We make pneumatic components and sell them from a catalogue to small machine shops, labs and technical schools. Customers with short benches keep asking for a rodless air cylinder, with a carriage mechanically joined to the piston, that moves and carries a load by itself.

1. Travel is 300 mm. Overall length is at most 550 mm, width 50 mm, height 60 mm and mass 1.5 kg.
2. It delivers 250 N in both directions at 6 bar, after friction, and runs at 0.5 m/s. Supply is filtered, unlubricated air at up to 8 bar.
3. The carriage carries 300 N with no outside guide. It also takes moments of 15 N m in pitch, 1.5 N m in roll and 3 N m in yaw.
4. Many users will hold it by its two end faces only. It may then sag no more than 0.3 mm under the rated load.
5. It stops a 30 kg load, moving level at 0.5 m/s, without a hard knock at either end. The user sets the braking with a screwdriver, and the adjuster must not come out under pressure.
6. It works in rooms with dust and light chips.
7. It fits our existing accessories: G1/8 air ports; four M5 threads on a 27 mm square in each end face; four M5 threads on 65 by 25 mm in the carriage. Our position switches clamp to a pair of dovetail rails, 8 mm apart and 18.4 mm over the pair.
8. Each air port can face any of the four sides, chosen at assembly.
9. We need 3,000 a year. That pays for dies and small moulds, but not for automatic assembly. Units are built by hand at a bench, and we have no labour for grading or matching parts.

The designer's answer:

**What the loads ask for**

Thrust sets the bore. A 20 mm bore has 314 mm², which is 188 N at 6 bar before friction, so it fails. A 25 mm bore, less the flat that a sealing band takes from its top, has 483 mm²: 290 N at 6 bar and 387 N at 8 bar. That leaves 40 N for seals and wipers.

Pitch is the hardest guiding load. Full thrust on a load whose centre lies 60 mm above the bore's axis already makes 250 × 0.06 = 15 N m.

**Getting the force out of the barrel**

One way is a closed barrel with cables that leave through the ends and return over pulleys. A cable carries no side load, so the 300 N and the moments would need a separate rail, aligned with the barrel by hand. The other way is a slot along the barrel, with a neck from piston to carriage. The piston can then guide the carriage, and the barrel is the beam. I take the slot and accept that it must be sealed.

The barrel is a 6063 aluminium extrusion, 496 mm long. Its section of about 730 mm² weighs 0.98 kg; steel would make it 2.8 kg and break the mass limit alone. The slot is 5 mm wide, so pressure tries to open the barrel about the opposite wall. That wall is 6.5 mm thick. At 8 bar, 20 N per mm acts 15.75 mm from its middle, which gives about 48 MPa.

**Two bands that part for the carriage**

A steel band inside seals the slot, and a second one outside keeps dirt out. Under the carriage the inner band dips through a window below the neck, and the outer band arches over the neck. This happens between the two piston seals, where there is no pressure.

Both bands are 0.2 mm strip of 420 stainless steel, bought hardened. At 8 bar the inner band spans the slot at 0.8 × 5² / 8 = 2.5 N mm per mm, or 375 MPa. A 0.1 mm band would see 1,500 MPa.

Bending sets how long the dip must be. The inner band drops 4.4 mm over a 30 mm run, in arcs of 52 mm radius, at about 380 MPa. Half that run would take the stress past 1,400 MPa on every pass. The band is back on its seat 52 mm from the piston's middle, and the seal starts at 74 mm. The outer band lies flat again at 55 mm, just inside the wipers of a 117 mm carriage.

Acetal guides on the neck part the bands, so that neither rubs on aluminium. Ferrite strips in grooves beside the slot draw both bands back. This is why the bands are martensitic: common austenitic strip would hardly be drawn.

**Guiding inside the bore**

Two acetal support rings form the ends of the piston. Their main lands are 13.2 mm long and 66.8 mm apart, so 15 N m puts 225 N on each, and 3 N m of yaw 45 N. On the slotted side, about 190 mm² is left to carry the 225 N, at 1.2 MPa. With half the payload added, the lower land takes 375 N on 327 mm², or about 1.1 MPa. If the carriage hangs below the barrel, the slotted side takes that load instead, at 2 MPa.

Roll would turn the piston in a round bore. Two acetal shoes on the neck run on the slot's walls, 14.8 mm above the axis. They take 1.5 N m as about 100 N, or some 0.6 MPa. The shoe pockets leave 2.4 mm of neck; over 48 mm of length, 1.5 N m bends it at 33 MPa.

Nothing is graded. The barrel springs when its slot is slit, so bore, band seat and slot are broached afterwards. The rings' lands are turned to 24.8 mm.

**Stopping at the ends**

A rubber buffer alone would have to absorb all the energy in a few millimetres. Instead, a hollow 8 mm spigot enters a lip seal in the piston over the last 37 mm and shuts the main exhaust. The trapped air leaves past a needle that opens to about 1 mm² in three turns. A 2 mm rubber disc takes the last contact. The needle's collar stops under a retainer, and the cap's rim is staked over that.

The load sets the cushion's length. 30 kg at 0.5 m/s carries 3.75 J, and a 17 mm cushion would take only an estimated 2 J. At the same speed and pressure the energy taken grows with the length, so 3.75 J needs 17 × 3.75 / 2 = 32 mm. I make it 37 mm, which takes about 4.4 J. Spigot and piston are each 20 mm longer for it, and so is the cylinder at each end.

The seal floats in its groove. On restart, supply air pushes it off its seat and reaches the whole piston face.

**Ends that turn and tighten**

The cap is 41 mm square and 22 mm long, with its screws on the 27 mm square. Those screws have M5 threads in their heads, so fixing and mounting share one pattern. A ring gallery in the spigot's back meets the cap's bleed hole in all four positions.

The 5 mm bore through the spigot is ample: 0.5 m/s needs about 100 litres of free air a minute at 6 bar, only 12 m/s in the bore.

Each end of the inner band is caught by a dog-point screw in a small steel clamp, which slides 0.8 mm either way to take up slack. A set screw then presses the band onto the spigot's flat. A stamped plate holds the outer band, under a snap-on cover.

**How the pieces are made**

Barrel and yoke are extrusions with milled details, since each can be cut from one constant section. Caps are milled from extruded bar; spigots and needles are turned. Rings, guides, shoes, wipers and covers are moulded, with draft kept off the running faces. Lip seals are pressed so that no flash lies on a sealing face. O-rings, magnets and small screws are bought. There are no cables; valves and switches belong to the user's machine.

**Assembly and service**

The magnet strips go into the barrel first. The carriage is built on the bench with both bands threaded through, the rings clip together over the yoke, and the whole slides in. One end is closed and the piston run across. At the other end the slack is drawn out before the set screw is tightened. Clamp plates, covers and the strip in the front rail groove come last. Removing a clamp cover and one screw frees an end of the outer band.

**Check against the brief**

- Travel and size: met. 300 mm of travel, 540 mm long, 52.5 mm high. It is 41 mm wide, or 42.8 mm with the caps turned opposite ways and both needles fully open.
- Mass: met at about 1.45 kg, of which the barrel is 0.98 kg.
- Thrust: 290 N less an estimated 35 N of friction leaves 255 N. The margin is thin; to be tested. Under 300 N of payload, a friction of 0.1 takes 30 N more: missed, and the bore must grow.
- Speed and 8 bar: barrel and band hold a steady 8 bar, at 48 MPa against a yield of 170 MPa and 375 against some 1,400 MPa. Band fatigue, leakage and the slot's opening under pressure are to be tested. So are speed with a typical valve and how long the assembly grease lasts in unlubricated air.
- Payload and moments: with the carriage on top or underneath, the neck sees 77 MPa from all loads together, against a yield of 170 MPa: met. The lands aren't shown to last: 2 MPa at 0.5 m/s is ten times dry acetal's usual 0.1 MPa m/s. Their heat must be worked out for the buyer's duty; longer lands may be needed. With the cylinder lying on its side the 300 N is missed: the roll limit allows only 1,500 / 31 = 48 N at the load face. A load whose centre lies 60 mm from the axis may weigh only 1,500 / 60 = 25 N. Question to the buyer before release: is that enough in that position? The full 300 N would need a thicker neck and so a wider slot, with barrel and inner band worked out afresh; the model doesn't have this change. Wear is to be tested.
- Sag: met. 300 × 540³ / (48 × 70,000 × 110,000) is about 0.13 mm, and the rings' radial play adds 0.1 mm, 0.23 mm in all.
- Soft stop: not shown. 30 kg at 0.5 m/s carries 3.75 J, and each cushion takes about 2 × 37 / 17 = 4.4 J, but the thrust adds 290 × 0.037 = 10.7 J. The trapped air's pressure must be worked out, and the cushion perhaps lengthened. To be tested at the full rating.
- Adjuster: met. It is set by screwdriver and held in by collar and retainer.
- Dust: outer band and wipers cover the slot; to be tested.
- Accessories and port positions: met. The end threads start below a 3.5 mm socket, so bracket screws must reach past it; the buyer must say whether the existing ones do. Switching by the magnet in the piston, through the barrel wall, is to be tested.
- Volume and hand assembly: met, with no graded parts.

Two points stay open. The spigot's O-ring is squeezed least beside the inner band's edges, so a leak would show there first; the groove must then be shallower there. The band clamps pull on lips only 1 mm wide in the magnet grooves, so the set screws need a controlled 0.4 N m. Even so, the 1.6 mm roof over the grooves bends at about 130 MPa, against a yield of 170 MPa; a tightening test must show whether it has to be thicker.

design.py (build123d, millimetres) builds the pieces and their assembly, and ends with product, the parts list, where each made piece names the folder of its shop programs. Its other words: bodies: what moves as one, the first standing still; joins: how the copies of a body hold; joints: a tree, each at 0 in the pose drawn; holds_by: the pair that keeps a setting, or hand, or load; flexible: thin and springy; stops: copies that meet at the end of a range; order: each copy with the way it comes from, and how far; show: about six seconds of the product at work; stands: false if it is held, hung or bolted down; mounted: what a wall, door or bench holds; set: formed after fitting; bends: pressed aside as the other moves; in_place: wound, tied or threaded where it sits; carries: the load of its use; yearly: how many are made in a year; spec: the ratings, loads, sizes and flows of such a product; drives: what moves each axis; tools: tool points with their payload. Part 1 of 2:

FILE: design.py
"""Rodless pneumatic cylinder with a slotted barrel: 25 mm bore, 300 mm stroke, cushioned at both ends."""

import math

from build123d import *


# Main sizes. X runs along the bore; heights are measured from the bore's axis.
BORE = 25
STROKE = 300
DEAD_LENGTH = 120  # end face to the carriage's centre at the end of the stroke
LENGTH = STROKE + 2 * DEAD_LENGTH
AXIS_HEIGHT = 21.5
CARRIAGE_X = 8  # where the carriage stands, from mid-stroke
BORE_R = BORE / 2

# Threads: major diameter, pitch, tap drill
M2_5, M3, M4, M5 = (2.5, 0.45, 2.05), (3, 0.5, 2.5), (4, 0.7, 3.3), (5, 0.8, 4.2)
G1_8 = (9.728, 0.907, 8.8)  # ISO 228 pipe thread

# End cap
CAP_SIZE, CAP_LENGTH, CAP_CORNER, CAP_EDGE = 41, 22, 7, 0.4
SCREW_SQUARE = 27
COUNTERBORE_D, COUNTERBORE_DEPTH, SCREW_HOLE_D = 11, 4.5, 7.7
PORT_X, PORT_Z = 9, -3.5
SPOT_D, SPOT_DEPTH, PORT_CHAMFER_D = 15, 0.4, 11
PORT_THREAD, PORT_DEPTH = 9, 20.5
NEEDLE_X, NEEDLE_Z = 17.5, 2.2
AIRWAY_D, AIRWAY_DEPTH = 6, 15
BLEED_D, GALLERY_R = 2, 7  # cushion air passes here
BLEED_Y = -math.sqrt(GALLERY_R**2 - NEEDLE_Z**2)

# Needle bore in the cap: diameters, and depths below the cap's side
RETAINER_D, RETAINER_DEPTH = 5, 1.6
GLAND_D, GLAND_DEPTH, GLAND_LEAD_D = 4.5, 6.7, 4.8
NEEDLE_TAP_DEPTH, CHAMBER_DEPTH = 11.5, 15
SEAT_D, SEAT_END = 1.5, 19.5
DRILL_POINT, CARBIDE_POINT = 118, 140
SEAT_DEPTH = CHAMBER_DEPTH + (M3[2] - SEAT_D) / 2 / math.tan(math.radians(DRILL_POINT / 2))

# Cushion needle and its retainer; lengths from the slotted end
NEEDLE_SUNK, NEEDLE_STEM_D, NEEDLE_SLOT, NEEDLE_SLOT_DEPTH = 0.35, 3, 1, 1
COLLAR_D, COLLAR_FROM, COLLAR_TO = 4.4, 2.5, 5.5
NEEDLE_GROOVE_FROM, NEEDLE_GROOVE_WIDTH, NEEDLE_RING = 3.25, 1.5, (3, 1)
RELIEF_D, RELIEF_TO, NEEDLE_THREAD_TO = 2.3, 6.6, 10
TIP_D, TIP_END_D, TIP_TAPER = 2, 1, 2.8
NEEDLE_LIFT = 0.25  # half a turn open
TIP_FROM = SEAT_DEPTH - NEEDLE_SUNK - NEEDLE_LIFT - TIP_TAPER * (TIP_D - SEAT_D) / (TIP_D - TIP_END_D)
NEEDLE_LENGTH = TIP_FROM + TIP_TAPER
RETAINER_BORE = 3.2
RETAINER_LENGTH, RETAINER_PRESS, SMALL_CHAMFER = 1.1, 0.03, 0.2
STAKE_LIP, STAKE_D, STAKE_W, STAKE_DEPTH = 0.25, 6.2, 0.7, 0.3  # a ring punch closes the cap's rim over the retainer

# Cap screw: its head carries the M5 mounting thread
HEAD_D, HEAD_HEIGHT, HEAD_EDGE, SOCKET_AF, SOCKET_DEPTH = 10, 4.3, 0.4, 5.1, 3.5
SCREW_BODY_D, SCREW_BODY_LENGTH, SCREW_CONE, SCREW_NECK, SCREW_LENGTH = 7.4, 13, 2.5, 0.9, 32
SCREW_BLANK_D = M5[0] - 0.65 * M5[1]
MOUNT_THREAD, MOUNT_DRILL = 15, 16.5  # depths

# Barrel
BARREL_LENGTH = LENGTH - 2 * CAP_LENGTH
BODY_HALF, BODY_CORNER, BARREL_WIDTH = 18, 3.5, 40
RAIL_IN, RAIL_OUT, RAIL_UNDERCUT = 4, 9.2, 0.9
SIDE_FLOOR, BOTTOM_FLOOR = 17.3, 19
NOTCH_TO, PROFILE_R = 11.2, 0.4
SLOT = 5
MAGNET_Z, MAGNET_STRIP, MAGNET_MOUTH, MAGNET_LIP, MAGNET_PLAY = 14.8, (1.5, 3), 1.5, 1, 0.2
MAGNET_GROOVE_Z, MAGNET_GROOVE_HEIGHT = 14.55, 3.3  # below the mouths' middle: the upper lips and the roof over them bear the band clamps' screws
PASSAGE_D, PASSAGE_Y, PASSAGE_Z = 4, 7, -15.5  # for the version with both ports at one end
SCREW_PORT_D, BARREL_THREAD, BARREL_DRILL = 4, 18, 20
LEAD_ANGLE, BORE_LEAD_D, SEAT_LEAD, SEAT_LEAD_R = 30, 26.2, 1.1, 2.3  # lead-ins of the bore and of the band's seat

# A wave is (height of the band's middle at rest, rise, half length of the crest, run of each flank).
BAND_T = 0.2
INNER_BAND_W, INNER_BAND_Z = 9, 11.4  # width and underside
BAND_EDGE, BAND_BEVEL = 0.03, 1.2  # its edges are ground so thin that the seals close over them
OUTER_BAND_W, BAND_PLAY = 16, 0.2
BAND_SHORT = 0.3  # the outer band ends so far inside the barrel's end
TAKE_UP = 0.8  # each end of the inner band slides so far either way with its clamp
BAND_LEVEL, BAND_CURL, BAND_CURL_R = 1.35, 50, 2.2  # so far inside the barrel's end the inner band leaves its seat and curls up
FLAT_DROP = BORE_R - INNER_BAND_Z  # the band cuts so much off the round bore
SEAT_Z = INNER_BAND_Z + BAND_T
INNER_WAVE = (INNER_BAND_Z + BAND_T / 2, -4.4, 22, 30)
OUTER_WAVE = (BODY_HALF - BAND_T / 2, 6.6, 17, 38)
BAND_GAP = BAND_T / 2 + 0.08  # band's middle to the ramps that guide it

# Band clamps; lengths from the barrel's end
CLAMP_FROM, CLAMP_LENGTH, CLAMP_W, CLAMP_LOW, CLAMP_HIGH = 1.1, 13.6, 4.8, 12.7, 17.5
WING_SPAN, WING_T = 9, 1.3
DOG_AT, SET_SCREW_AT, CLAMP_SCREW_AT = 3.9, 7.6, 11.3
DOG_D, DOG_LENGTH, DOG_SCREW_LENGTH, DOG_HOLE_D, DOG_FLOOR = 2, 1.5, 6, 2.4, 10.2
SET_SCREW_LENGTH, CLAMP_SCREW_LENGTH, CLAMP_HOLE_D = 5, 6, 3.4
DOG_THREAD = DOG_SCREW_LENGTH - DOG_LENGTH - (M3[0] - DOG_D) / 2
FORK_TO = CLAMP_SCREW_AT + TAKE_UP + 0.3
PLATE_T, PLATE_FROM, PLATE_LENGTH, PLATE_W, PLATE_FLAT = 1, 1.9, 13.5, 7, 3.7
PLATE_PILOT_D, PLATE_PILOT_AT = 2, 4.5
TAB_FROM, TAB_LENGTH, TAB_SPAN, TAB_PLAY = 5.6, 6, 16, 0.1
PLATE_BEND, PLATE_BEND_R, PLATE_SLOPE = 35, 0.8, 1.9
HOOD_LENGTH, HOOD_W, HOOD_HEIGHT, HOOD_TOP, HOOD_BEVEL, HOOD_EDGE = 17, 18, 7, 10.5, 2.4, 0.4
HOOD_WALL, HOOD_INSIDE, HOOD_GAP = 1.5, 15.3, 0.15
HOOD_MOUTH, HOOD_FUNNEL, HOOD_LEAD, LEDGE_ANGLE = 17, 0.3, 1.1, 35  # it finds the tabs, and pulls off them by hand
PRY_W, PRY_HEIGHT, PRY_DEPTH = 4.5, 1, 0.7  # a notch for a blade laid on the cap
MOULD_DRAFT, SLIDE_DRAFT = 1, 0.6

# Groove strip
STRIP_FACE, STRIP_PROUD, STRIP_T = 7.4, 0.2, 0.8
STRIP_KNEE, STRIP_KNEE_HEIGHT, STRIP_TOE = 4.6, 1.1, 3.8  # its toes enter the groove freely, and its soft knees press on the flanks

# Cushion spigot; lengths from the barrel's end
FLANGE_D, FLANGE_T, PILOT_PLAY = 27, 1.5, 0.15
PLUG_D, PLUG_LENGTH, PLUG_LEAD, PLUG_RELIEF = 24.85, 15, 0.5, 0.2
PLUG_GROOVE_AT, PLUG_GROOVE_W, PLUG_GROOVE_R, PLUG_RING = 12.2, 2.65, 11, (21.5, 2)
PLUG_GROOVE_FLAT = 10  # the groove is shallower under the band, since the set screw drives the plug down onto the bore's floor
TUBE_D, TUBE_NOSE_D, TUBE_NOSE, TUBE_END, TUBE_BORE = 8, 6, 1.5, 57, 5
TUBE_CHAMFER = 0.7  # it centres the floating cushion seal before the taper spreads its lip
FACE_RINGS, FACE_GROOVE_W, FACE_GROOVE_DEPTH = ((7, 1.5), (18, 1.5)), 2, 1.15
GALLERY_ANGLE, CHANNEL_D, CHANNEL_DEPTH = 45, 3, 0.7
PLUG_BLEED = (GALLERY_R * math.cos(math.radians(GALLERY_ANGLE)), GALLERY_R * math.sin(math.radians(GALLERY_ANGLE)))
DOG_SLOT = (DOG_D + 2 * TAKE_UP + 0.2, 2.5)
DISC_D, DISC_BORE, DISC_T = 20, 7.6, 2

# Piston yoke; its top is the carriage
CARRIAGE_LENGTH, CARRIAGE_W, LOAD_FACE, CARRIAGE_UNDER, CARRIAGE_BEVEL = 117, 33, 31, 19.4, 1.2
END_PLATE_T, CHANNEL_W = 3, 18
YOKE_LENGTH = CARRIAGE_LENGTH - 2 * END_PLATE_T
LOAD_HOLES = (65, 25)
LOAD_THREAD, LOAD_DRILL = 8, 9.5  # depths
FLANK_HOLES, FLANK_HOLE_Z = 38, 25.5
COVER_SCREW_Y, COVER_SCREW_Z, COVER_SCREW_LENGTH = 12.5, 26.5, 8
COVER_THREAD, COVER_DRILL = 6.5, 8
WEB_TOP, WEB_CORNER = 22.4, 3.2
NECK_W, NECK_HALF = 4, 26
PISTON_R, PISTON_FLATS, PISTON_TOP = 12, 17.2, 11.1
WINDOW_W, WINDOW_LOW, WINDOW_HIGH = 9.8, 5, 8.4  # the inner band's way under the neck
STUB_R, STUB_END, STUB_LEAD = 9.5, 36.5, 0.5
YOKE_BORE_D, YOKE_BORE_Z = 8, -2.3
MAGNET_D, MAGNET_T, SPACER_T, SPACER_BORE, MAGNET_SEAT_D, MAGNET_SEAT_DEPTH = 10, 4, 1, 5.3, 10.2, 6.3
SHOE_LENGTH, SHOE_W, SHOE_T, SHOE_POCKET, SHOE_PLAY = 48, 6, 1.2, 0.8, 0.08
THREAD_LEAD = 0.3

# Band guide; lengths from the piston's middle
NOSE_TO, NOSE_W, NOSE_TIP_W, GUIDE_LEAD, GUIDE_PLAY = 34, 3.4, 3, 1.5, 0.15
SADDLE_W, LUG_SPAN, LUG_T, LUG_HEIGHT, LUG_PLAY = 17.6, 13.6, 1.2, 1.4, 0.2

# Support ring; lengths from the piston's middle
PISTON_HALF = DEAD_LENGTH - CAP_LENGTH - PLUG_LENGTH - DISC_T
LAND_R, LAND_TO, WAIST_R, WAIST_TO, FLANK_LEAN = 12.4, 40, 7.2, 71.3, 0.3
SOCKET_PLAY, SOCKET_RIB_W, SOCKET_RIB_PITCH = 0.1, 3, 11
SEAL_FROM, SEAL_TO, SEAL_SEAT_R, RIM_R = 74, 79, 9, 10.8
GUIDE_W, RIB_W, RAMP_RELIEF = 9.6, 2.6, 0.25
RAMP_WAVE = (INNER_WAVE[0], INNER_WAVE[1] - RAMP_RELIEF, *INNER_WAVE[2:])  # under the band guide the ramp leaves the band free
CAVITY_R, MOUTH_R = 4.8, 5.3
CAVITY_FLOOR = PISTON_HALF + PLUG_LENGTH - TUBE_END - 0.2  # the tube would stay clear of it with the whole disc squeezed away
CUSHION_SEAT_R, CUSHION_SEAT_FROM, CUSHION_SEAT_TO = 6.7, 75.6, 79.6
VENT_W, VENT_DEPTH = 2.5, 0.5
ARM_ROOT, ARM_IN, ARM_OUT, INNER_ARM_W, OUTER_ARM_W = 8.8, 9.1, 12.1, 4.4, 5.2
HOOK, HOOK_LENGTH, HOOK_LAND, HOOK_PLAY, HOOK_SLACK = 0.8, 5, 2, 0.05, 0.3

# Lip seals, drawn free: their lips reach into what they press on
SEAL_LENGTH, SEAL_HEEL, SEAL_LIP, SEAL_PRESS = 4.3, 2, 0.9, 0.3
CUSHION_LIP_LENGTH, CUSHION_HEEL, CUSHION_LIP_R, CUSHION_LIP, CUSHION_SKIRT = 3.2, 1.5, 3.8, 0.7, 0.8
CUSHION_FLOAT, CUSHION_BYPASS, CUSHION_NOTCHES, CUSHION_NOTCH_W, CUSHION_NOTCH_DEPTH = 0.6, 0.45, 6, 2.4, 0.9
CUSHION_SEAL_LENGTH = CUSHION_SEAT_TO - CUSHION_SEAT_FROM - CUSHION_FLOAT

# Carriage cover and wipers
COVER_W, COVER_T, SKIRT_T, SKIRT_GAP, COVER_FOOT = 17.7, 2, 1.8, 0.8, 18.9
COVER_HOLE_D, COVER_SINK_D = 2.9, 5.6
WIPER_W, WIPER_TOP, WIPER_PROUD, WIPER_PLAY = 30, 21, 0.8, 0.1
WIPER_TAB_W, WIPER_TAB_T, WIPER_TAB_TOP, WIPER_FLOAT = 12, 1.2, 22.5, 0.4
LOOP_CORD, LOOP_Y = 1.78, 14.1  # the wiper O-ring, along the flanks
LOOP_X, LOOP_CORNER = 57.4, 1.7  # and round the wipers
LOOP_TOP = BODY_HALF + LOOP_CORD  # it only wipes: squeezed like a seal, it would drag on the barrel


def tan(degrees):
    return math.tan(math.radians(degrees))


def wave_arcs(wave):
    """Radius and angle of the two like arcs that make each flank of a band's wave."""
    _, rise, _, run = wave
    return (run**2 + rise**2) / (4 * abs(rise)), math.degrees(2 * math.atan(abs(rise) / run))


def wave_sketch(wave, shift, base, left, right):
    """In the XZ plane, from left to right: what lies between the height base and the wave, shifted upward square to itself."""
    rest, rise, crest, run = wave
    radius, angle = wave_arcs(wave)
    way = math.copysign(1, rise)
    top, foot = (crest, rest + rise + shift), (crest + run, rest + shift)
    turn = (crest + run / 2 + way * shift * math.sin(math.radians(angle)), rest + rise / 2 + shift * math.cos(math.radians(angle)))
    with BuildSketch(Plane.XZ) as sketch:
        with BuildLine():
            for side, end in ((1, right), (-1, left)):
                a, b, c = [(side * x, z) for x, z in (top, turn, foot)]
                RadiusArc(a, b, side * (way * radius + shift))
                RadiusArc(b, c, side * (-way * radius + shift))
                Polyline(c, (end, foot[1]), (end, base))
            Line((-crest, top[1]), top)
            Line((left, base), (right, base))
        make_face()
    return sketch.sketch


def bore_shaped(profile, drop=FLAT_DROP, rounds=None):
    """A solid about X through (x, radius) points, flattened on top like the bore under the inner band. rounds: other points for its round part."""
    first, last = profile[0][0], profile[-1][0]
    with BuildPart() as part:
        with BuildSketch(Plane.XZ):
            Polygon((first, 0), *(rounds or profile), (last, 0), align=None)
        revolve(axis=Axis.X)
        with BuildSketch(Plane.XZ):
            Polygon((first, -BORE), *[(x, r - drop) for x, r in profile], (last, -BORE), align=None)
        extrude(amount=BORE, both=True, mode=Mode.INTERSECT)
    return part.part


def turned(profile, plane=Plane.XZ, axis=Axis.Z):
    """A closed profile on the plane, turned about the axis."""
    with BuildPart() as part:
        with BuildSketch(plane):
            Polygon(*profile, align=None)
        revolve(axis=axis)
    return part.part


def drilled(plane, steps, point=None, mouth=None):
    """The room of a stepped hole that enters the plane against its normal: (diameter, depth) for each step, a drill's point, a 90 degree mouth."""
    outline, top = [(0, 0)], 0
    if mouth:
        top = (mouth - steps[0][0]) / 2
        outline.append((mouth / 2, 0))
    for d, depth in steps:
        outline += [(d / 2, -top), (d / 2, -depth)]
        top = depth
    outline.append((0, -top - (steps[-1][0] / 2 / tan(point / 2) if point else 0)))
    return plane.location * turned(outline)


def facing(origin, normal):
    return Plane(origin, z_dir=normal)


def corners(pitch):
    return [(a * pitch / 2, b * pitch / 2) for a, b in ((1, 1), (-1, 1), (-1, -1), (1, -1))]


def mirrored(half):
    """An outline that is alike on both sides, from its right half."""
    return [*half, *[(-a, b) for a, b in reversed(half)]]


# ---------------------------------------------------------------- barrel and bands


def bore_section(stock=0):
    """The bore with the inner band's flat seat, and the slot."""
    with BuildSketch() as section:
        Circle(BORE_R - stock)
        with Locations((0, SEAT_Z - stock)):
            Rectangle(BORE, BORE, align=(Align.CENTER, Align.MIN), mode=Mode.SUBTRACT)
        Rectangle(SLOT - 2 * stock, BODY_HALF, align=(Align.CENTER, Align.MIN))
    return section.sketch


def barrel_section(stock=0):
    """stock: what the bore, the seat and the slot's walls keep until they are sized."""
    tip = BARREL_WIDTH / 2
    side = [(BODY_HALF, NOTCH_TO), (SIDE_FLOOR, NOTCH_TO - (BODY_HALF - SIDE_FLOOR)), (SIDE_FLOOR, RAIL_OUT - RAIL_UNDERCUT), (tip, RAIL_OUT), (tip, RAIL_IN), (SIDE_FLOOR, RAIL_IN + RAIL_UNDERCUT)]
    bottom = [(RAIL_OUT - RAIL_UNDERCUT, -BODY_HALF), (RAIL_OUT, -AXIS_HEIGHT), (RAIL_IN, -AXIS_HEIGHT), (RAIL_IN + RAIL_UNDERCUT, -BOTTOM_FLOOR)]
    with BuildSketch() as section:
        Polygon(*mirrored([*reversed(bottom), (BODY_HALF, -BODY_HALF), *[(y, -z) for y, z in side], *reversed(side), (BODY_HALF, BODY_HALF)]), align=None)
        square = [v for v in section.vertices() if abs(abs(v.X) - BODY_HALF) + abs(abs(v.Y) - BODY_HALF) < 0.01]
        rails = [v for v in section.vertices() if v not in square]
        fillet(rails, PROFILE_R)
        fillet([v for v in section.vertices() if abs(abs(v.X) - BODY_HALF) + abs(abs(v.Y) - BODY_HALF) < 0.01], BODY_CORNER)
        add(bore_section(stock), mode=Mode.SUBTRACT)
        with Locations((0, BODY_HALF)):  # the outer band's bed
            Rectangle(OUTER_BAND_W + 2 * BAND_PLAY, 2 * BAND_T, mode=Mode.SUBTRACT)
        with Locations((0, MAGNET_Z)):  # grooves that hold the magnet strips behind two lips; their narrow mouths keep grease for the slide shoes
            Rectangle(SLOT + 2 * MAGNET_LIP, MAGNET_MOUTH, mode=Mode.SUBTRACT)
        with Locations((0, MAGNET_GROOVE_Z)), GridLocations(SLOT + 2 * MAGNET_LIP + MAGNET_STRIP[0] + MAGNET_PLAY, 0, 2, 1):
            Rectangle(MAGNET_STRIP[0] + MAGNET_PLAY, MAGNET_GROOVE_HEIGHT, mode=Mode.SUBTRACT)
        with Locations(*corners(SCREW_SQUARE)):
            Circle(SCREW_PORT_D / 2, mode=Mode.SUBTRACT)
        with Locations((PASSAGE_Y, PASSAGE_Z), (-PASSAGE_Y, PASSAGE_Z)):
            Circle(PASSAGE_D / 2, mode=Mode.SUBTRACT)
    return section.sketch


def make_barrel():
    with BuildPart() as barrel:
        extrude(Plane.YZ * barrel_section(), amount=BARREL_LENGTH / 2, both=True)
        for side in (1, -1):
            end = side * BARREL_LENGTH / 2
            for y, z in corners(SCREW_SQUARE):
                add(drilled(facing((end, y, z), (side, 0, 0)), [(M5[0], BARREL_THREAD), (M5[2], BARREL_DRILL)], CARBIDE_POINT, M5[0] + 2 * THREAD_LEAD), mode=Mode.SUBTRACT)
            with BuildSketch(Plane.YZ.offset(end)):  # lead-in for the seals
                Circle(BORE_LEAD_D / 2)
            extrude(amount=-side * 3, taper=LEAD_ANGLE, mode=Mode.SUBTRACT)
            with BuildSketch(Plane.YZ.offset(end)), Locations((0, SEAT_Z + SEAT_LEAD - SEAT_LEAD_R)):  # room for the band's upturned end
                SlotCenterToCenter(INNER_BAND_W + BAND_PLAY, 2 * SEAT_LEAD_R)
            extrude(amount=-side * 3, taper=LEAD_ANGLE, mode=Mode.SUBTRACT)
    return barrel.part


def band(wave, width, short):
    """A spring strip that is flat when free."""
    left, right = band_places(short)
    with BuildPart() as strip:
        extrude(wave_sketch(wave, BAND_T / 2, 0, left, right) - wave_sketch(wave, -BAND_T / 2, 0, left, right), amount=width / 2, both=True)
    return strip.part


def band_places(at):
    """Where a point so far inside each end of the barrel lies on a band, whose origin is under the carriage's middle."""
    return [side * (BARREL_LENGTH / 2 - at) - CARRIAGE_X for side in (-1, 1)]


def level_stretches():
    """Where the inner band lies level: from, to, and the height of its top face."""
    _, rise, crest, run = INNER_WAVE
    first, last = band_places(BAND_LEVEL)
    return (first, -crest - run, SEAT_Z), (-crest, crest, SEAT_Z + rise), (crest + run, last, SEAT_Z)


def band_tip(x, side):
    """In the XZ plane: the inner band's upturned end. The spigot's O-ring slides in under it, and it catches on the seat's lead-in, so that the band can't be pushed away."""
    centre, down = Vector(x, SEAT_Z + BAND_CURL_R), Vector(0, -1)
    out, inner, outer = down.rotate(Axis.Z, side * BAND_CURL), BAND_CURL_R, BAND_CURL_R + BAND_T
    with BuildSketch(Plane.XZ) as sketch:
        with BuildLine():
            for r in (inner, outer):
                RadiusArc(centre + down * r, centre + out * r, -side * r)
            for way in (down, out):
                Line(centre + way * inner, centre + way * outer)
        make_face()
    return sketch.sketch


def make_inner_band():
    edge = INNER_BAND_W / 2
    with BuildPart() as strip:
        add(band(INNER_WAVE, INNER_BAND_W, BAND_LEVEL))
        for x, side in zip(band_places(BAND_LEVEL), (-1, 1)):
            extrude(band_tip(x, side), amount=edge, both=True)
        for start, end, top in level_stretches():  # the bevels run from end to end, but are drawn only on these stretches
            with BuildSketch(Plane.YZ.offset(start)):
                Polygon((edge - BAND_BEVEL, top - BAND_T), (edge, top - BAND_T), (edge, top - BAND_EDGE), align=None)
                mirror(about=Plane.YZ)
            extrude(amount=end - start, mode=Mode.SUBTRACT)
        with Locations(*[(x, 0, SEAT_Z) for x in band_places(DOG_AT)]):
            Hole(DOG_HOLE_D / 2)
    return strip.part


def make_outer_band():
    with BuildPart() as strip:
        add(band(OUTER_WAVE, OUTER_BAND_W, BAND_SHORT))
        with BuildSketch(), Locations(*[(x, 0) for x in band_places(0)]):  # forked ends pass the clamp screws
            SlotCenterToCenter(2 * FORK_TO, CLAMP_HOLE_D)
        extrude(amount=LOAD_FACE, mode=Mode.SUBTRACT)
    return strip.part


def make_magnet_strip():
    with BuildPart() as strip:
        Box(BARREL_LENGTH - 2 * (CLAMP_FROM + CLAMP_LENGTH + TAKE_UP), *MAGNET_STRIP)
    return strip.part


def strip_section():
    face, floor = -BARREL_WIDTH / 2 - STRIP_PROUD, -SIDE_FLOOR
    edge = STRIP_FACE / 2
    leg = [(edge, face + STRIP_T), (STRIP_KNEE, floor - STRIP_KNEE_HEIGHT), (STRIP_TOE, floor)]
    half = [*[(z - STRIP_T - 0.2, y) for z, y in leg], *reversed(leg), (edge, face)]
    with BuildSketch() as section:
        Polygon(*[(y, z) for z, y in mirrored(half)], align=None)
    return section.sketch


def make_groove_strip():
    with BuildPart() as strip:
        extrude(Plane.YZ * strip_section(), amount=BARREL_LENGTH / 2 - BAND_SHORT, both=True)
    return strip.part


# ---------------------------------------------------------------- ends


def cap_section():
    with BuildSketch() as section:
        RectangleRounded(CAP_SIZE, CAP_SIZE, CAP_CORNER)
    return section.sketch


def needle_mouth():
    return facing((NEEDLE_X, -CAP_SIZE / 2, NEEDLE_Z), (0, -1, 0))


def end_cap_blank():
    """From its end face at x = 0."""
    side, out = -CAP_SIZE / 2, (0, -1, 0)
    with BuildPart() as cap:
        extrude(Plane.YZ * cap_section(), amount=CAP_LENGTH)
        chamfer(cap.faces().filter_by(Axis.X).edges(), CAP_EDGE)
        with Locations(facing((0, 0, 0), (-1, 0, 0))), Locations(*corners(SCREW_SQUARE)):
            CounterBoreHole(SCREW_HOLE_D / 2, COUNTERBORE_D / 2, COUNTERBORE_DEPTH)
        add(drilled(facing((CAP_LENGTH, 0, 0), (1, 0, 0)), [(AIRWAY_D, AIRWAY_DEPTH)], CARBIDE_POINT), mode=Mode.SUBTRACT)
        # pilot for the spigot's flange; its floor is the seal face
        add(drilled(facing((CAP_LENGTH, 0, 0), (1, 0, 0)), [(FLANGE_D + PILOT_PLAY, FLANGE_T)], mouth=FLANGE_D + PILOT_PLAY + 2 * THREAD_LEAD), mode=Mode.SUBTRACT)
        # G1/8 port with its spot face
        add(drilled(facing((PORT_X, side, PORT_Z), out), [(SPOT_D, SPOT_DEPTH)]), mode=Mode.SUBTRACT)
        add(drilled(facing((PORT_X, side + SPOT_DEPTH, PORT_Z), out), [(G1_8[0], PORT_THREAD), (G1_8[2], PORT_DEPTH - SPOT_DEPTH)], CARBIDE_POINT, PORT_CHAMFER_D), mode=Mode.SUBTRACT)
        # the needle throttles the way from the gallery to the airway
        needle = needle_mouth()
        add(drilled(needle, [(RETAINER_D, RETAINER_DEPTH), (GLAND_D, GLAND_DEPTH), (M3[0], NEEDLE_TAP_DEPTH), (M3[2], CHAMBER_DEPTH)], DRILL_POINT), mode=Mode.SUBTRACT)
        add(drilled(needle.offset(-RETAINER_DEPTH), [(GLAND_D, 1)], mouth=GLAND_LEAD_D), mode=Mode.SUBTRACT)  # lead-in for the O-ring
        add(drilled(needle, [(SEAT_D, SEAT_END)], DRILL_POINT), mode=Mode.SUBTRACT)
        add(drilled(facing((CAP_LENGTH, BLEED_Y, NEEDLE_Z), (1, 0, 0)), [(BLEED_D, CAP_LENGTH - NEEDLE_X)], DRILL_POINT), mode=Mode.SUBTRACT)
    return cap.part


def make_end_cap():
    """With the rim of the needle's bore staked over the retainer, so that the needle can't jack it out."""
    bore, sunk = RETAINER_D / 2, RETAINER_DEPTH - RETAINER_LENGTH
    with BuildPart() as cap:
        add(end_cap_blank())
        add(needle_mouth().location * turned([(bore - STAKE_LIP, 0), (bore, 0), (bore, -sunk), (bore - STAKE_LIP, -sunk)]))
        add(needle_mouth().location * turned([((STAKE_D - STAKE_W) / 2, 0), ((STAKE_D + STAKE_W) / 2, 0), (STAKE_D / 2, -STAKE_DEPTH)]), mode=Mode.SUBTRACT)
    return cap.part


def cap_screw_outline(shank):
    """(radius, z) from the head's middle to the tip's, with z = 0 under the head."""
    cone = -SCREW_BODY_LENGTH - SCREW_CONE
    head = [(0, HEAD_HEIGHT), (HEAD_D / 2 - HEAD_EDGE, HEAD_HEIGHT), (HEAD_D / 2, HEAD_HEIGHT - HEAD_EDGE), (HEAD_D / 2, 0.2), (HEAD_D / 2 - 0.2, 0)]
    body = [(SCREW_BODY_D / 2 + 0.1, 0), (SCREW_BODY_D / 2, -0.1), (SCREW_BODY_D / 2, -SCREW_BODY_LENGTH), (SCREW_BLANK_D / 2, cone)]
    thread = [(SCREW_BLANK_D / 2, cone - SCREW_NECK), (shank / 2, cone - SCREW_NECK)] if shank > SCREW_BLANK_D else []
    return [*head, *body, *thread, (shank / 2, -SCREW_LENGTH + (shank - M5[2]) / 2 + 0.1), (M5[2] / 2 - 0.1, -SCREW_LENGTH), (0, -SCREW_LENGTH)]


def make_cap_screw():
    with BuildPart() as screw:
        add(turned(cap_screw_outline(M5[0])))
        with BuildSketch(Plane.XY.offset(HEAD_HEIGHT)):
            RegularPolygon(SOCKET_AF / 2, 6, major_radius=False)
        extrude(amount=-SOCKET_DEPTH, mode=Mode.SUBTRACT)
        add(drilled(Plane.XY.offset(HEAD_HEIGHT), [(M5[0], MOUNT_THREAD), (M5[2], MOUNT_DRILL)], DRILL_POINT), mode=Mode.SUBTRACT)
    return screw.part


def make_cushion_needle():
    stem, collar, groove, thread, edge = NEEDLE_STEM_D / 2, COLLAR_D / 2, NEEDLE_RING[0] / 2, M3[0] / 2, SMALL_CHAMFER
    groove_to, lead = NEEDLE_GROOVE_FROM + NEEDLE_GROOVE_WIDTH, (M3[0] - RELIEF_D) / 2
    outline = [(0, 0), (stem, 0), (stem, COLLAR_FROM), (collar, COLLAR_FROM), (collar, NEEDLE_GROOVE_FROM), (groove, NEEDLE_GROOVE_FROM), (groove, groove_to), (collar, groove_to),
               (collar, COLLAR_TO - edge), (collar - edge, COLLAR_TO), (RELIEF_D / 2, COLLAR_TO), (RELIEF_D / 2, RELIEF_TO), (thread, RELIEF_TO), (thread, NEEDLE_THREAD_TO - lead),
               (thread - lead, NEEDLE_THREAD_TO), (TIP_D / 2, NEEDLE_THREAD_TO + (RELIEF_D - TIP_D) / 2), (TIP_D / 2, TIP_FROM), (TIP_END_D / 2, NEEDLE_LENGTH), (0, NEEDLE_LENGTH)]
    with BuildPart() as needle:
        add(turned([(r, -along) for r, along in outline]))
        Box(NEEDLE_SLOT, COLLAR_D, 2 * NEEDLE_SLOT_DEPTH, mode=Mode.SUBTRACT)
    return needle.part


def make_needle_retainer():
    with BuildPart() as ring:
        Cylinder((RETAINER_D + RETAINER_PRESS) / 2, RETAINER_LENGTH, align=(Align.CENTER, Align.CENTER, Align.MIN))
        chamfer(ring.edges().filter_by(GeomType.CIRCLE).sort_by(Axis.Z)[0], SMALL_CHAMFER)
        Hole(RETAINER_BORE / 2)
    return ring.part


def spigot_outline():
    """(x, radius) from the flange's back to the tube's nose."""
    flange, plug, tube = FLANGE_D / 2, PLUG_D / 2, TUBE_D / 2
    return [(-FLANGE_T, flange), (0, flange), (0, plug), (PLUG_LENGTH - PLUG_LEAD, plug), (PLUG_LENGTH, plug - PLUG_LEAD), (PLUG_LENGTH, tube), (TUBE_END - TUBE_NOSE, tube),
            (TUBE_END - TUBE_CHAMFER, TUBE_NOSE_D / 2 + TUBE_CHAMFER), (TUBE_END, TUBE_NOSE_D / 2)]


def face_grooves():
    """Middle radius of the two O-rings' grooves and of the ring gallery between them, which meets the cap's bleed hole in each of its four positions."""
    return sorted([GALLERY_R, *[(bore + cord) / 2 for bore, cord in FACE_RINGS]])


def make_cushion_spigot():
    """From the barrel's end at x = 0: a flange under the cap, a plug in the bore and the cushion tube, all bored through. The plug's flat is the anvil for the inner band."""
    back, near = -FLANGE_T, PLUG_GROOVE_AT - PLUG_GROOVE_W / 2
    with BuildPart() as spigot:
        add(turned([(back, TUBE_BORE / 2), *spigot_outline(), (TUBE_END, TUBE_BORE / 2)], axis=Axis.X))
        for x, z in ((back, INNER_BAND_Z), (near, INNER_BAND_Z - PLUG_RELIEF)):
            with Locations((x, 0, z)):
                Box(TUBE_END, FLANGE_D, BORE, align=(Align.MIN, Align.CENTER, Align.MIN), mode=Mode.SUBTRACT)
        with BuildSketch(Plane.YZ.offset(near)):  # the O-ring's groove follows the flat
            Circle(FLANGE_D / 2)
            Circle(PLUG_GROOVE_R, mode=Mode.SUBTRACT)
            with Locations((0, PLUG_GROOVE_FLAT)):
                Rectangle(BORE, FLAT_DROP + 1, align=(Align.CENTER, Align.MIN))
        extrude(amount=PLUG_GROOVE_W, mode=Mode.SUBTRACT)
        for middle in face_grooves():
            with BuildSketch(Plane.YZ.offset(back)):
                Circle(middle + FACE_GROOVE_W / 2)
                Circle(middle - FACE_GROOVE_W / 2, mode=Mode.SUBTRACT)
            extrude(amount=FACE_GROOVE_DEPTH, mode=Mode.SUBTRACT)
        with BuildSketch(Plane.YZ.offset(back)), Locations(PLUG_BLEED):
            Circle(BLEED_D / 2)
        extrude(amount=PLUG_LENGTH - back, mode=Mode.SUBTRACT)
        with Locations((PLUG_LENGTH - CHANNEL_DEPTH + CHANNEL_D / 2, PLUG_BLEED[0], PLUG_BLEED[1] - BLEED_D / 4)):  # a channel under the cushion disc
            Cylinder(CHANNEL_D / 2, BORE_R, align=(Align.CENTER, Align.CENTER, Align.MIN), mode=Mode.SUBTRACT)
        with BuildSketch(Plane.XY.offset(DOG_FLOOR)), Locations((DOG_AT, 0)):  # the dog screw's tip slides here
            SlotOverall(*DOG_SLOT)
        extrude(amount=DOG_LENGTH, mode=Mode.SUBTRACT)
    return spigot.part


def make_cushion_disc():
    with BuildPart() as disc:
        with BuildSketch():
            Circle(DISC_D / 2)
            Circle(DISC_BORE / 2, mode=Mode.SUBTRACT)
        extrude(amount=DISC_T)
    return disc.part


def make_inner_band_clamp():
    """A cross-shaped block in the slot's end. With its dog screw in the band's hole, it is slid outward until the slack is gone.
    The set screw then clamps the band on the spigot's flat, and locks the block by lifting its wings against the lips of the magnet grooves."""
    with BuildPart() as clamp:
        with BuildSketch(Plane.YZ.offset(CLAMP_FROM)):
            with Locations((0, (CLAMP_LOW + CLAMP_HIGH) / 2)):
                Rectangle(CLAMP_W, CLAMP_HIGH - CLAMP_LOW)
            with Locations((0, MAGNET_Z + (MAGNET_MOUTH - WING_T) / 2)):
                Rectangle(WING_SPAN, WING_T)
        extrude(amount=CLAMP_LENGTH)
        with Locations(*[(x, 0, CLAMP_HIGH) for x in (DOG_AT, SET_SCREW_AT, CLAMP_SCREW_AT)]):
            Hole(M3[0] / 2)
    return clamp.part


def joggle():
    """The outer clamp's underside from its flat middle to a raised tab: where each bend starts and ends, as (y, z)."""
    c, s = math.cos(math.radians(PLATE_BEND)), math.sin(math.radians(PLATE_BEND))
    a = Vector(PLATE_FLAT, 0)
    b = a + Vector(s, 1 - c) * (PLATE_BEND_R + PLATE_T)
    d = b + Vector(c, s) * PLATE_SLOPE
    return a, b, d, d + Vector(s, 1 - c) * PLATE_BEND_R


def make_outer_band_clamp():
    """A plate on the band's end, with two raised tabs for the clamp cover to snap under. They are short, so that its walls can bow over them."""
    a, b, c, d = joggle()
    tip, up = Vector(TAB_SPAN / 2, d.Y), Vector(0, PLATE_T)
    across = up.rotate(Axis.Z, PLATE_BEND)
    with BuildPart() as plate:
        with BuildSketch(Plane.YZ.offset(TAB_FROM)):
            with BuildLine():
                Polyline(a + up, up, (0, 0), a)
                RadiusArc(a, b, -PLATE_BEND_R - PLATE_T)
                Line(b, c)
                RadiusArc(c, d, PLATE_BEND_R)
                Polyline(d, tip, tip + up, d + up)
                RadiusArc(d + up, c + across, -PLATE_BEND_R - PLATE_T)
                Line(c + across, b + across)
                RadiusArc(b + across, a + up, PLATE_BEND_R)
            make_face()
            mirror(about=Plane.YZ)
        extrude(amount=TAB_LENGTH)
        with Locations((PLATE_FROM, 0, 0)):
            Box(PLATE_LENGTH, PLATE_W, PLATE_T, align=(Align.MIN, Align.CENTER, Align.MIN))
        with BuildSketch():
            with Locations((CLAMP_SCREW_AT, 0)):  # the screw stands where the inner clamp was set
                SlotCenterToCenter(2 * TAKE_UP, CLAMP_HOLE_D)
            with Locations((PLATE_PILOT_AT, 0)):
                Circle(PLATE_PILOT_D / 2)
        extrude(amount=PLATE_T, mode=Mode.SUBTRACT)
    return plate.part


def hood_grooves(out=0):
    """The two grooves in the clamp cover's walls, whose sloping ledges lie under the tabs, and the notch for a blade; all run out at the back, behind the cap."""
    tip, under, run = TAB_SPAN / 2, joggle()[-1].Y, 0.5
    low, high = under - run / tan(LEDGE_ANGLE), under + PLATE_T + TAB_PLAY
    with BuildPart() as grooves:
        with BuildSketch(Plane.YZ.offset(TAB_FROM + TAB_LENGTH + 1)):
            Polygon((tip - 1, low), (tip - run, low), (tip + TAB_PLAY, under + TAB_PLAY / tan(LEDGE_ANGLE)), (tip + TAB_PLAY, high), (tip - 1, high), align=None)
            mirror(about=Plane.YZ)
        extrude(amount=-HOOD_LENGTH - out, taper=-SLIDE_DRAFT)
        with BuildSketch(Plane.YZ.offset(PRY_DEPTH)), Locations((0, CAP_SIZE / 2 - BODY_HALF + PRY_HEIGHT / 2)):
            Rectangle(PRY_W, PRY_HEIGHT)
        extrude(amount=-PRY_DEPTH - 1 - out, taper=-SLIDE_DRAFT)
    return grooves.part


def make_clamp_cover():
    with BuildPart() as hood:
        with BuildSketch(), Locations((HOOD_LENGTH / 2, 0)):
            RectangleRounded(HOOD_LENGTH, HOOD_W, HOOD_EDGE + 0.2)
        extrude(amount=HOOD_HEIGHT, taper=MOULD_DRAFT)
        with BuildSketch(Plane.YZ):
            Polygon((HOOD_TOP / 2, HOOD_HEIGHT), (HOOD_W / 2, HOOD_HEIGHT - HOOD_BEVEL), (HOOD_W / 2, HOOD_HEIGHT), align=None)
            mirror(about=Plane.YZ)
        extrude(amount=HOOD_LENGTH, mode=Mode.SUBTRACT)
        with BuildPart(mode=Mode.SUBTRACT):  # the room for clamp and screw
            roof = HOOD_HEIGHT - HOOD_WALL
            with BuildSketch(), Locations((HOOD_LENGTH / 2, 0)):
                Rectangle(HOOD_LENGTH - 2 * HOOD_WALL, HOOD_INSIDE)
            extrude(amount=roof, taper=MOULD_DRAFT)
            with BuildSketch(Plane.YZ):
                Polygon((HOOD_TOP / 2 - 0.5, roof), (HOOD_W / 2 - 0.5, roof - HOOD_BEVEL), (HOOD_W / 2, roof), align=None)
                mirror(about=Plane.YZ)
            extrude(amount=HOOD_LENGTH, mode=Mode.SUBTRACT)
        with BuildSketch(Plane.YZ.offset(HOOD_WALL)):  # lead-in over the tabs
            Polygon(*mirrored([(HOOD_MOUTH / 2, 0), (TAB_SPAN / 2, HOOD_FUNNEL), (HOOD_INSIDE / 2 - 0.1, HOOD_LEAD)]), align=None)
        extrude(amount=HOOD_LENGTH - 2 * HOOD_WALL, mode=Mode.SUBTRACT)
        add(hood_grooves(), mode=Mode.SUBTRACT)
    return hood.part


# ---------------------------------------------------------------- piston and carriage


def yoke_section():
    flank, channel = CARRIAGE_W / 2, CHANNEL_W / 2
    with BuildSketch() as section:
        Circle(PISTON_R)
        with Locations((0, PISTON_TOP)):
            Rectangle(PISTON_FLATS, BORE, align=(Align.CENTER, Align.MAX), mode=Mode.INTERSECT)
        Polygon(*mirrored([(NECK_W / 2, WINDOW_HIGH), (NECK_W / 2, CARRIAGE_UNDER), (flank, CARRIAGE_UNDER), (flank, LOAD_FACE - CARRIAGE_BEVEL), (flank - CARRIAGE_BEVEL, LOAD_FACE), (channel, LOAD_FACE), (channel, WEB_TOP)]), align=None)
        fillet([v for v in section.vertices() if abs(v.X) < NECK_W / 2 + 0.01 and v.Y > 0 or abs(v.X) > flank - 0.01 and v.Y < WEB_TOP], PROFILE_R)
        with Locations((0, (WINDOW_LOW + WINDOW_HIGH) / 2)):
            RectangleRounded(WINDOW_W, WINDOW_HIGH - WINDOW_LOW, PROFILE_R, mode=Mode.SUBTRACT)
        with Locations((0, LOOP_TOP - LOOP_CORD / 2 - WIPER_PLAY)), GridLocations(2 * LOOP_Y, 0, 2, 1):  # grooves keep the wiper O-ring in line
            Circle(LOOP_CORD / 2 + WIPER_PLAY, mode=Mode.SUBTRACT)
        with Locations((0, YOKE_BORE_Z)):
            Circle(YOKE_BORE_D / 2, mode=Mode.SUBTRACT)
    return section.sketch


def stub_section():
    """The end of the yoke that a support ring sits on; its flats keep the ring's band ramp uppermost."""
    with BuildSketch() as section:
        Circle(STUB_R)
        with Locations((0, WINDOW_LOW)):
            Rectangle(PISTON_FLATS, BORE, align=(Align.CENTER, Align.MAX), mode=Mode.INTERSECT)
    return section.sketch


def make_piston_yoke():
    with BuildPart() as yoke:
        extrude(Plane.YZ * yoke_section(), amount=YOKE_LENGTH / 2, both=True)
        with BuildPart(mode=Mode.SUBTRACT):  # the piston is cut back to a stub at each end
            with Locations((NECK_HALF, 0, CARRIAGE_UNDER)):
                Box(YOKE_LENGTH, BORE, 2 * BORE, align=(Align.MIN, Align.CENTER, Align.MAX))
            with BuildPart(mode=Mode.SUBTRACT) as stub:
                extrude(Plane.YZ.offset(NECK_HALF) * stub_section(), amount=STUB_END - NECK_HALF, dir=(1, 0, 0))
                chamfer(stub.faces().sort_by(Axis.X)[-1].edges(), STUB_LEAD)
            mirror(about=Plane.YZ)
        with BuildSketch(Plane.XY.offset(BODY_HALF)), GridLocations(2 * NECK_HALF + YOKE_LENGTH, 0, 2, 1):  # openings for the outer band
            RectangleRounded(YOKE_LENGTH, CHANNEL_W, WEB_CORNER)
        extrude(amount=LOAD_FACE, mode=Mode.SUBTRACT)
        for x, y in [(a * LOAD_HOLES[0], b * LOAD_HOLES[1]) for a, b in corners(1)]:
            add(drilled(facing((x, y, LOAD_FACE), (0, 0, 1)), [(M5[0], LOAD_THREAD), (M5[2], LOAD_DRILL)], CARBIDE_POINT, M5[0] + 2 * THREAD_LEAD), mode=Mode.SUBTRACT)
        for side in (1, -1):
            for x in (FLANK_HOLES / 2, -FLANK_HOLES / 2):
                add(drilled(facing((x, side * CARRIAGE_W / 2, FLANK_HOLE_Z), (0, side, 0)), [(M4[0], CARRIAGE_W / 2)], mouth=M4[0] + 2 * THREAD_LEAD), mode=Mode.SUBTRACT)
            with BuildSketch(Plane.XZ.offset(side * NECK_W / 2)), Locations((0, MAGNET_Z)):
                SlotOverall(SHOE_LENGTH, SHOE_W)
            extrude(amount=-side * SHOE_POCKET, mode=Mode.SUBTRACT)
            for y in (COVER_SCREW_Y, -COVER_SCREW_Y):
                add(drilled(facing((side * YOKE_LENGTH / 2, y, COVER_SCREW_Z), (side, 0, 0)), [(M2_5[0], COVER_THREAD), (M2_5[2], COVER_DRILL)], CARBIDE_POINT, M2_5[0] + 2 * THREAD_LEAD), mode=Mode.SUBTRACT)
            add(drilled(facing((side * STUB_END, 0, YOKE_BORE_Z), (side, 0, 0)), [(MAGNET_SEAT_D, MAGNET_SEAT_DEPTH)], mouth=MAGNET_SEAT_D + 2 * THREAD_LEAD), mode=Mode.SUBTRACT)
    return yoke.part


def make_band_guide():
    """A wedge on each end of the yoke's neck, which parts the bands so that neither touches aluminium. Its saddle lifts the outer band. Its nose and tongue press
    the inner band down in the middle, clear of the margins that seal. The support ring holds it on by two lugs."""
    saddle, tongue = OUTER_WAVE[2], INNER_WAVE[2]
    top, bottom = sum(OUTER_WAVE[:2]) - BAND_GAP, sum(INNER_WAVE[:2]) + BAND_GAP
    lean = (NECK_HALF - saddle) * tan(SLIDE_DRAFT)
    with BuildPart() as guide:
        with BuildSketch(Plane.XY.offset(WINDOW_LOW)):
            Polygon(*[(x, y) for y, x in mirrored([(NOSE_W / 2, tongue - GUIDE_LEAD), (NOSE_W / 2, tongue), (NOSE_TIP_W / 2, NOSE_TO)])][::-1], align=None)
        extrude(amount=BORE)
        with BuildSketch(Plane.XY.offset(WEB_TOP)):
            Polygon(*[(x, y) for y, x in mirrored([(SADDLE_W / 2 - 0.4, saddle - GUIDE_LEAD), (SADDLE_W / 2, saddle), (SADDLE_W / 2 - lean, NECK_HALF)])][::-1], align=None)
        extrude(amount=LOAD_FACE - WEB_TOP)
        with Locations((NECK_HALF, 0, WINDOW_HIGH)):
            Box(LUG_T, LUG_SPAN, LUG_HEIGHT, align=(Align.MIN, Align.CENTER, Align.MIN))
        extrude(wave_sketch(OUTER_WAVE, -BAND_GAP, 2 * LOAD_FACE, -YOKE_LENGTH, YOKE_LENGTH), amount=BORE, both=True, mode=Mode.SUBTRACT)
        extrude(wave_sketch(INNER_WAVE, BAND_GAP, 0, -YOKE_LENGTH, YOKE_LENGTH), amount=BORE, both=True, mode=Mode.SUBTRACT)
        with BuildSketch(Plane.XZ):  # the jaws that take the neck, and a lead for each band
            opening = NECK_HALF * tan(SLIDE_DRAFT)
            Polygon((0, WINDOW_HIGH - opening), (NECK_HALF, WINDOW_HIGH), (NECK_HALF, WEB_TOP + GUIDE_PLAY), (0, WEB_TOP + GUIDE_PLAY + opening), align=None)
            Polygon((saddle, top), (saddle - GUIDE_LEAD, top), (saddle - GUIDE_LEAD, top - 0.4), align=None)
            Polygon((tongue, bottom), (tongue - GUIDE_LEAD, bottom + 0.25), (tongue - GUIDE_LEAD, bottom), align=None)
        extrude(amount=BORE, both=True, mode=Mode.SUBTRACT)
    return guide.part


def ring_socket():
    """The room for the yoke's stub. Its walls have draft, but six ribs without draft hold the stub over its whole length."""
    depth, floor = STUB_END - NECK_HALF, STUB_R + SOCKET_PLAY
    with BuildPart() as socket:
        add(turned([(NECK_HALF, 0), (NECK_HALF, floor + depth * tan(SLIDE_DRAFT)), (STUB_END, floor), (STUB_END, 0)], axis=Axis.X))
        with BuildSketch(Plane.YZ.offset(STUB_END)), Locations((0, WINDOW_LOW + SOCKET_PLAY)):
            Rectangle(PISTON_FLATS + 2 * SOCKET_PLAY, BORE, align=(Align.CENTER, Align.MAX))
        extrude(amount=-depth, taper=-SLIDE_DRAFT, mode=Mode.INTERSECT)
        with BuildSketch(Plane.YZ.offset(STUB_END)):
            Rectangle(BORE, SOCKET_RIB_W)
            with GridLocations(SOCKET_RIB_PITCH, 0, 2, 1):
                Rectangle(SOCKET_RIB_W, BORE)
            add(stub_section(), mode=Mode.SUBTRACT)
        extrude(amount=1 - depth, mode=Mode.SUBTRACT)
    return socket.part


def ring_cavity():
    """The blind room that the cushion tube enters."""
    step = CUSHION_SEAT_FROM + 1
    return turned([(CAVITY_FLOOR, 0), (CAVITY_FLOOR, CAVITY_R - (step - CAVITY_FLOOR) * tan(SLIDE_DRAFT)), (step, CAVITY_R), (step + 1, MOUTH_R - 0.05), (PISTON_HALF - 0.4, MOUTH_R), (PISTON_HALF, MOUTH_R + 0.4), (PISTON_HALF, 0)], axis=Axis.X)


def ring_arm(way, width):
    """It lies along the yoke's flat side. Its hook faces outward (1) or inward (-1) and meets the other ring's at the piston's middle;
    once in the barrel, the bore and the yoke leave the hooks no room to part."""
    root, tip, recess = NECK_HALF + 1, -HOOK_LENGTH, HOOK_LENGTH + 0.5
    middle, floor = (ARM_IN + ARM_OUT) / 2, -HOOK / 2 - HOOK_PLAY
    notch = [(recess, 2), (recess, floor), (-HOOK_SLACK / 2, floor), (-HOOK_SLACK / 2, HOOK / 2), (-HOOK_LAND, HOOK / 2), (tip, -HOOK / 4), (tip, 2)]
    with BuildPart() as arm:
        with BuildSketch():
            Polygon((root, ARM_ROOT), (root, ARM_OUT), (tip, ARM_OUT), (tip, ARM_IN), align=None)
            Polygon(*[(x, middle + way * y) for x, y in notch[::-way]], align=None, mode=Mode.SUBTRACT)
        extrude(amount=width / 2, both=True)
    return arm.part

def ring_moulding(stock=0):
    """One end of the piston: bearing lands, band ramp, the piston seal's groove, and two arms that clip to the other ring's. stock: what the lands and the seal's seat keep until they are turned."""
    lean, back = FLANK_LEAN, NECK_HALF + 0.1
    profile = [(back, WINDOW_LOW), (back + lean, LAND_R - 0.4), (back + lean + 0.4, LAND_R), (LAND_TO, LAND_R), (LAND_TO + lean, WAIST_R), (WAIST_TO - lean, WAIST_R), (WAIST_TO, LAND_R),
               (SEAL_FROM - 0.2, LAND_R), (SEAL_FROM, SEAL_SEAT_R), (SEAL_TO, SEAL_SEAT_R), (SEAL_TO + 0.15, RIM_R), (PISTON_HALF - 0.6, RIM_R), (PISTON_HALF, RIM_R - 0.6)]
    with BuildPart() as ring:
        add(bore_shaped(profile, rounds=[(x, r + stock if r in (LAND_R, SEAL_SEAT_R) else r) for x, r in profile]))
        with Locations((NECK_HALF + LUG_T + LUG_PLAY, 0, WINDOW_HIGH - LUG_PLAY)):  # room for the band guide's lugs
            Box(2 * LUG_T, 2 * BORE, BORE, align=(Align.MAX, Align.CENTER, Align.MIN), mode=Mode.SUBTRACT)
        with BuildSketch(Plane.YZ.offset(LAND_TO - 1)):  # a rib carries the ramp across the waist
            Polygon(*mirrored([(RIB_W / 2 + 0.2, 0), (RIB_W / 2, LAND_R - FLAT_DROP)]), align=None)
        extrude(amount=WAIST_TO - LAND_TO + 2)
        with BuildPart(mode=Mode.SUBTRACT):  # the band's ramp
            extrude(wave_sketch(RAMP_WAVE, -BAND_GAP, BORE, -BORE * 3, BORE * 3), amount=BORE, both=True)
            with BuildSketch(Plane.YZ):
                Polygon(*mirrored([(GUIDE_W / 2, WINDOW_LOW), (GUIDE_W / 2 + 0.2, BORE_R)]), align=None)
            extrude(amount=WAIST_TO + 1, mode=Mode.INTERSECT)
        add([ring_arm(1, INNER_ARM_W), ring_arm(-1, OUTER_ARM_W).rotate(Axis.X, 180)])
        add(ring_socket(), mode=Mode.SUBTRACT)
        add(ring_cavity(), mode=Mode.SUBTRACT)
        with BuildSketch(Plane.YZ.offset(PISTON_HALF)):  # vents let air past the cushion disc on restart
            Rectangle(BORE, VENT_W)
            Rectangle(VENT_W, BORE)
        extrude(amount=-VENT_DEPTH, mode=Mode.SUBTRACT)
    return ring.part


def make_support_ring():
    with BuildPart() as ring:
        add(ring_moulding())
        with BuildSketch(Plane.YZ.offset(CUSHION_SEAT_FROM)):  # the cushion seal's groove
            Circle(CUSHION_SEAT_R)
        extrude(amount=CUSHION_SEAT_TO - CUSHION_SEAT_FROM, mode=Mode.SUBTRACT)
    return ring.part


def make_slide_shoe():
    with BuildPart() as shoe:
        with BuildSketch():
            SlotOverall(SHOE_LENGTH - SHOE_PLAY, SHOE_W - SHOE_PLAY)
        extrude(amount=SHOE_T)
        chamfer(shoe.faces().sort_by(Axis.Z)[-1].edges(), SMALL_CHAMFER)
    return shoe.part


def make_piston_seal():
    """A U-section seal from its heel at x = 0, flat on top where it presses the inner band onto its seat and closes over its edges."""
    outer, inner, lips = BORE_R + SEAL_PRESS, SEAL_SEAT_R - SEAL_PRESS, SEAL_LENGTH - 0.5
    middle = (BORE_R + SEAL_SEAT_R) / 2
    with BuildPart() as seal:
        add(bore_shaped([(0, BORE_R - 0.2), (SEAL_HEEL, BORE_R - 0.1), (lips, outer), (SEAL_LENGTH, outer)], FLAT_DROP - BAND_T / 2))
        add(bore_shaped([(0, SEAL_SEAT_R), (SEAL_HEEL, SEAL_SEAT_R - 0.05), (lips, inner), (SEAL_LENGTH, inner)]), mode=Mode.SUBTRACT)
        with BuildPart(mode=Mode.SUBTRACT):
            add(bore_shaped([(SEAL_HEEL, middle + 0.5), (SEAL_LENGTH, outer - SEAL_LIP)]))
            add(bore_shaped([(SEAL_HEEL, middle - 0.5), (SEAL_LENGTH, inner + SEAL_LIP)]), mode=Mode.SUBTRACT)
    return seal.part


def make_cushion_seal():
    """A one-way seal that floats in its groove, from its heel at z = 0. Trapped air presses the heel on the groove's inner flank and the lip on the tube.
    Supply air pushes it off that flank, and passes round its outside and through the notches of its skirt."""
    outer, lip, length = CUSHION_SEAT_R - CUSHION_BYPASS, CUSHION_LIP_R, CUSHION_SEAL_LENGTH
    heel, skirt = TUBE_D / 2 + 0.25, outer - CUSHION_SKIRT
    with BuildPart() as seal:
        add(turned([(heel, 0), (outer, 0), (outer, length), (skirt + 0.1, length), (skirt, CUSHION_HEEL),
                    (heel + CUSHION_LIP - 0.1, CUSHION_HEEL), (lip + CUSHION_LIP, CUSHION_LIP_LENGTH), (lip, CUSHION_LIP_LENGTH), (lip, CUSHION_LIP_LENGTH - 0.4)]))
        with BuildSketch(Plane.XY.offset(length)), PolarLocations(outer, CUSHION_NOTCHES):
            Rectangle(3 * CUSHION_SKIRT, CUSHION_NOTCH_W)
        extrude(amount=-CUSHION_NOTCH_DEPTH, mode=Mode.SUBTRACT)
    return seal.part


def cover_holes():
    with BuildPart() as holes:
        for side, y in corners(2):
            add(drilled(facing((side * CARRIAGE_LENGTH / 2, y * COVER_SCREW_Y, COVER_SCREW_Z), (side, 0, 0)), [(COVER_HOLE_D, END_PLATE_T)], mouth=COVER_SINK_D), mode=Mode.ADD)
    return holes.part


def make_carriage_cover():
    """The centre strip, whose skirts stand clear over the outer band's edges, and an end plate at each end."""
    inner, outer, flank, strip = YOKE_LENGTH / 2, CARRIAGE_LENGTH / 2, CARRIAGE_W / 2, COVER_W / 2
    shoulder = LOAD_FACE - CARRIAGE_BEVEL
    lean = (shoulder - COVER_FOOT) * tan(SLIDE_DRAFT)
    with BuildPart() as cover:
        with BuildSketch(Plane.YZ):
            Polygon(*mirrored([(strip - SKIRT_T, LOAD_FACE - COVER_T), (strip - SKIRT_T + lean, COVER_FOOT), (strip - lean, COVER_FOOT), (strip, shoulder), (strip, LOAD_FACE)]), align=None)
        extrude(amount=inner + 1, both=True)
        extrude(wave_sketch(OUTER_WAVE, BAND_T / 2 + SKIRT_GAP, 0, -outer, outer), amount=flank, both=True, mode=Mode.SUBTRACT)
        with BuildPart():  # the end plates
            with BuildSketch(Plane.YZ.offset(inner)):
                Polygon(*mirrored([(flank - lean, COVER_FOOT), (flank, shoulder), (flank - CARRIAGE_BEVEL, LOAD_FACE)]), align=None)
            extrude(amount=END_PLATE_T)
            with BuildSketch(Plane.XZ):
                Polygon((inner, shoulder), (inner, COVER_FOOT), (inner + lean, COVER_FOOT), align=None)
            extrude(amount=flank, both=True, mode=Mode.SUBTRACT)
            mirror(about=Plane.YZ)
        with Locations(*[(x, 0, WIPER_TOP + WIPER_FLOAT) for x in (outer, -outer)]):  # the wipers float in their seats, and take none of the load
            Box(2 * END_PLATE_T + 2 * WIPER_PLAY, WIPER_W + WIPER_FLOAT, BORE, align=(Align.CENTER, Align.CENTER, Align.MAX), mode=Mode.SUBTRACT)
        add(cover_holes(), mode=Mode.SUBTRACT)
    return cover.part


def make_end_wiper():
    """Its lip lays the outer band down; the wiper O-ring hooks round its heel, and a tab stands behind the cover's end plate."""
    heel, face, roof = YOKE_LENGTH / 2 + WIPER_PLAY, CARRIAGE_LENGTH / 2, LOOP_TOP
    tab = YOKE_LENGTH / 2 - WIPER_PLAY
    with BuildPart() as wiper:
        with BuildSketch(Plane.XZ):
            Polygon((heel, BODY_HALF + 0.2), (LOOP_X, BODY_HALF + 0.2), (LOOP_X, BODY_HALF), (face + WIPER_PROUD, BODY_HALF), (face + WIPER_PROUD, roof), (face + 0.3, WIPER_TOP), (heel, WIPER_TOP), align=None)
        extrude(amount=WIPER_W / 2, both=True)
        with BuildSketch(Plane.XY.offset(roof)):  # the O-ring's groove
            Rectangle(2 * LOOP_X + LOOP_CORD + WIPER_PLAY, WIPER_W + 2)
            RectangleRounded(2 * LOOP_X - LOOP_CORD, 2 * LOOP_Y - LOOP_CORD, LOOP_CORNER - LOOP_CORD / 2, mode=Mode.SUBTRACT)
        extrude(amount=-2 * LOOP_CORD, mode=Mode.SUBTRACT)
        with BuildSketch(Plane.XZ):
            Polygon((heel, roof), (heel, WIPER_TOP), (tab, WIPER_TOP), (tab, WIPER_TAB_TOP - 0.4), (tab - 0.4, WIPER_TAB_TOP), (tab - WIPER_TAB_T, WIPER_TAB_TOP), (tab - WIPER_TAB_T, roof), align=None)
        extrude(amount=WIPER_TAB_W / 2, both=True)
    return wiper.part


# ---------------------------------------------------------------- bought parts


def make_o_ring(bore, cord):
    with BuildPart() as ring:
        Torus((bore + cord) / 2, cord / 2)
    return ring.part


def cord_along(outline, cord):
    """An O-ring as it lies stretched round a plane outline."""
    path = outline.wire()
    with BuildPart() as ring:
        with BuildSketch(Plane(path @ 0, z_dir=path % 0)):
            Circle(cord / 2)
        sweep(path=path)
    return ring.part


def make_spigot_o_ring():
    middle = (BORE_R + PLUG_GROOVE_R) / 2
    with BuildSketch() as outline:
        Circle(middle)
        with Locations((0, (PLUG_GROOVE_FLAT + INNER_BAND_Z) / 2)):
            Rectangle(BORE, BORE, align=(Align.CENTER, Align.MIN), mode=Mode.SUBTRACT)
        fillet([v for v in outline.vertices() if v.Y > middle / 2], PLUG_RING[1])
    return cord_along(outline.sketch, PLUG_RING[1])


def make_wiper_o_ring():
    with BuildSketch() as outline:
        RectangleRounded(2 * LOOP_X, 2 * LOOP_Y, LOOP_CORNER)
    return cord_along(outline.sketch, LOOP_CORD)
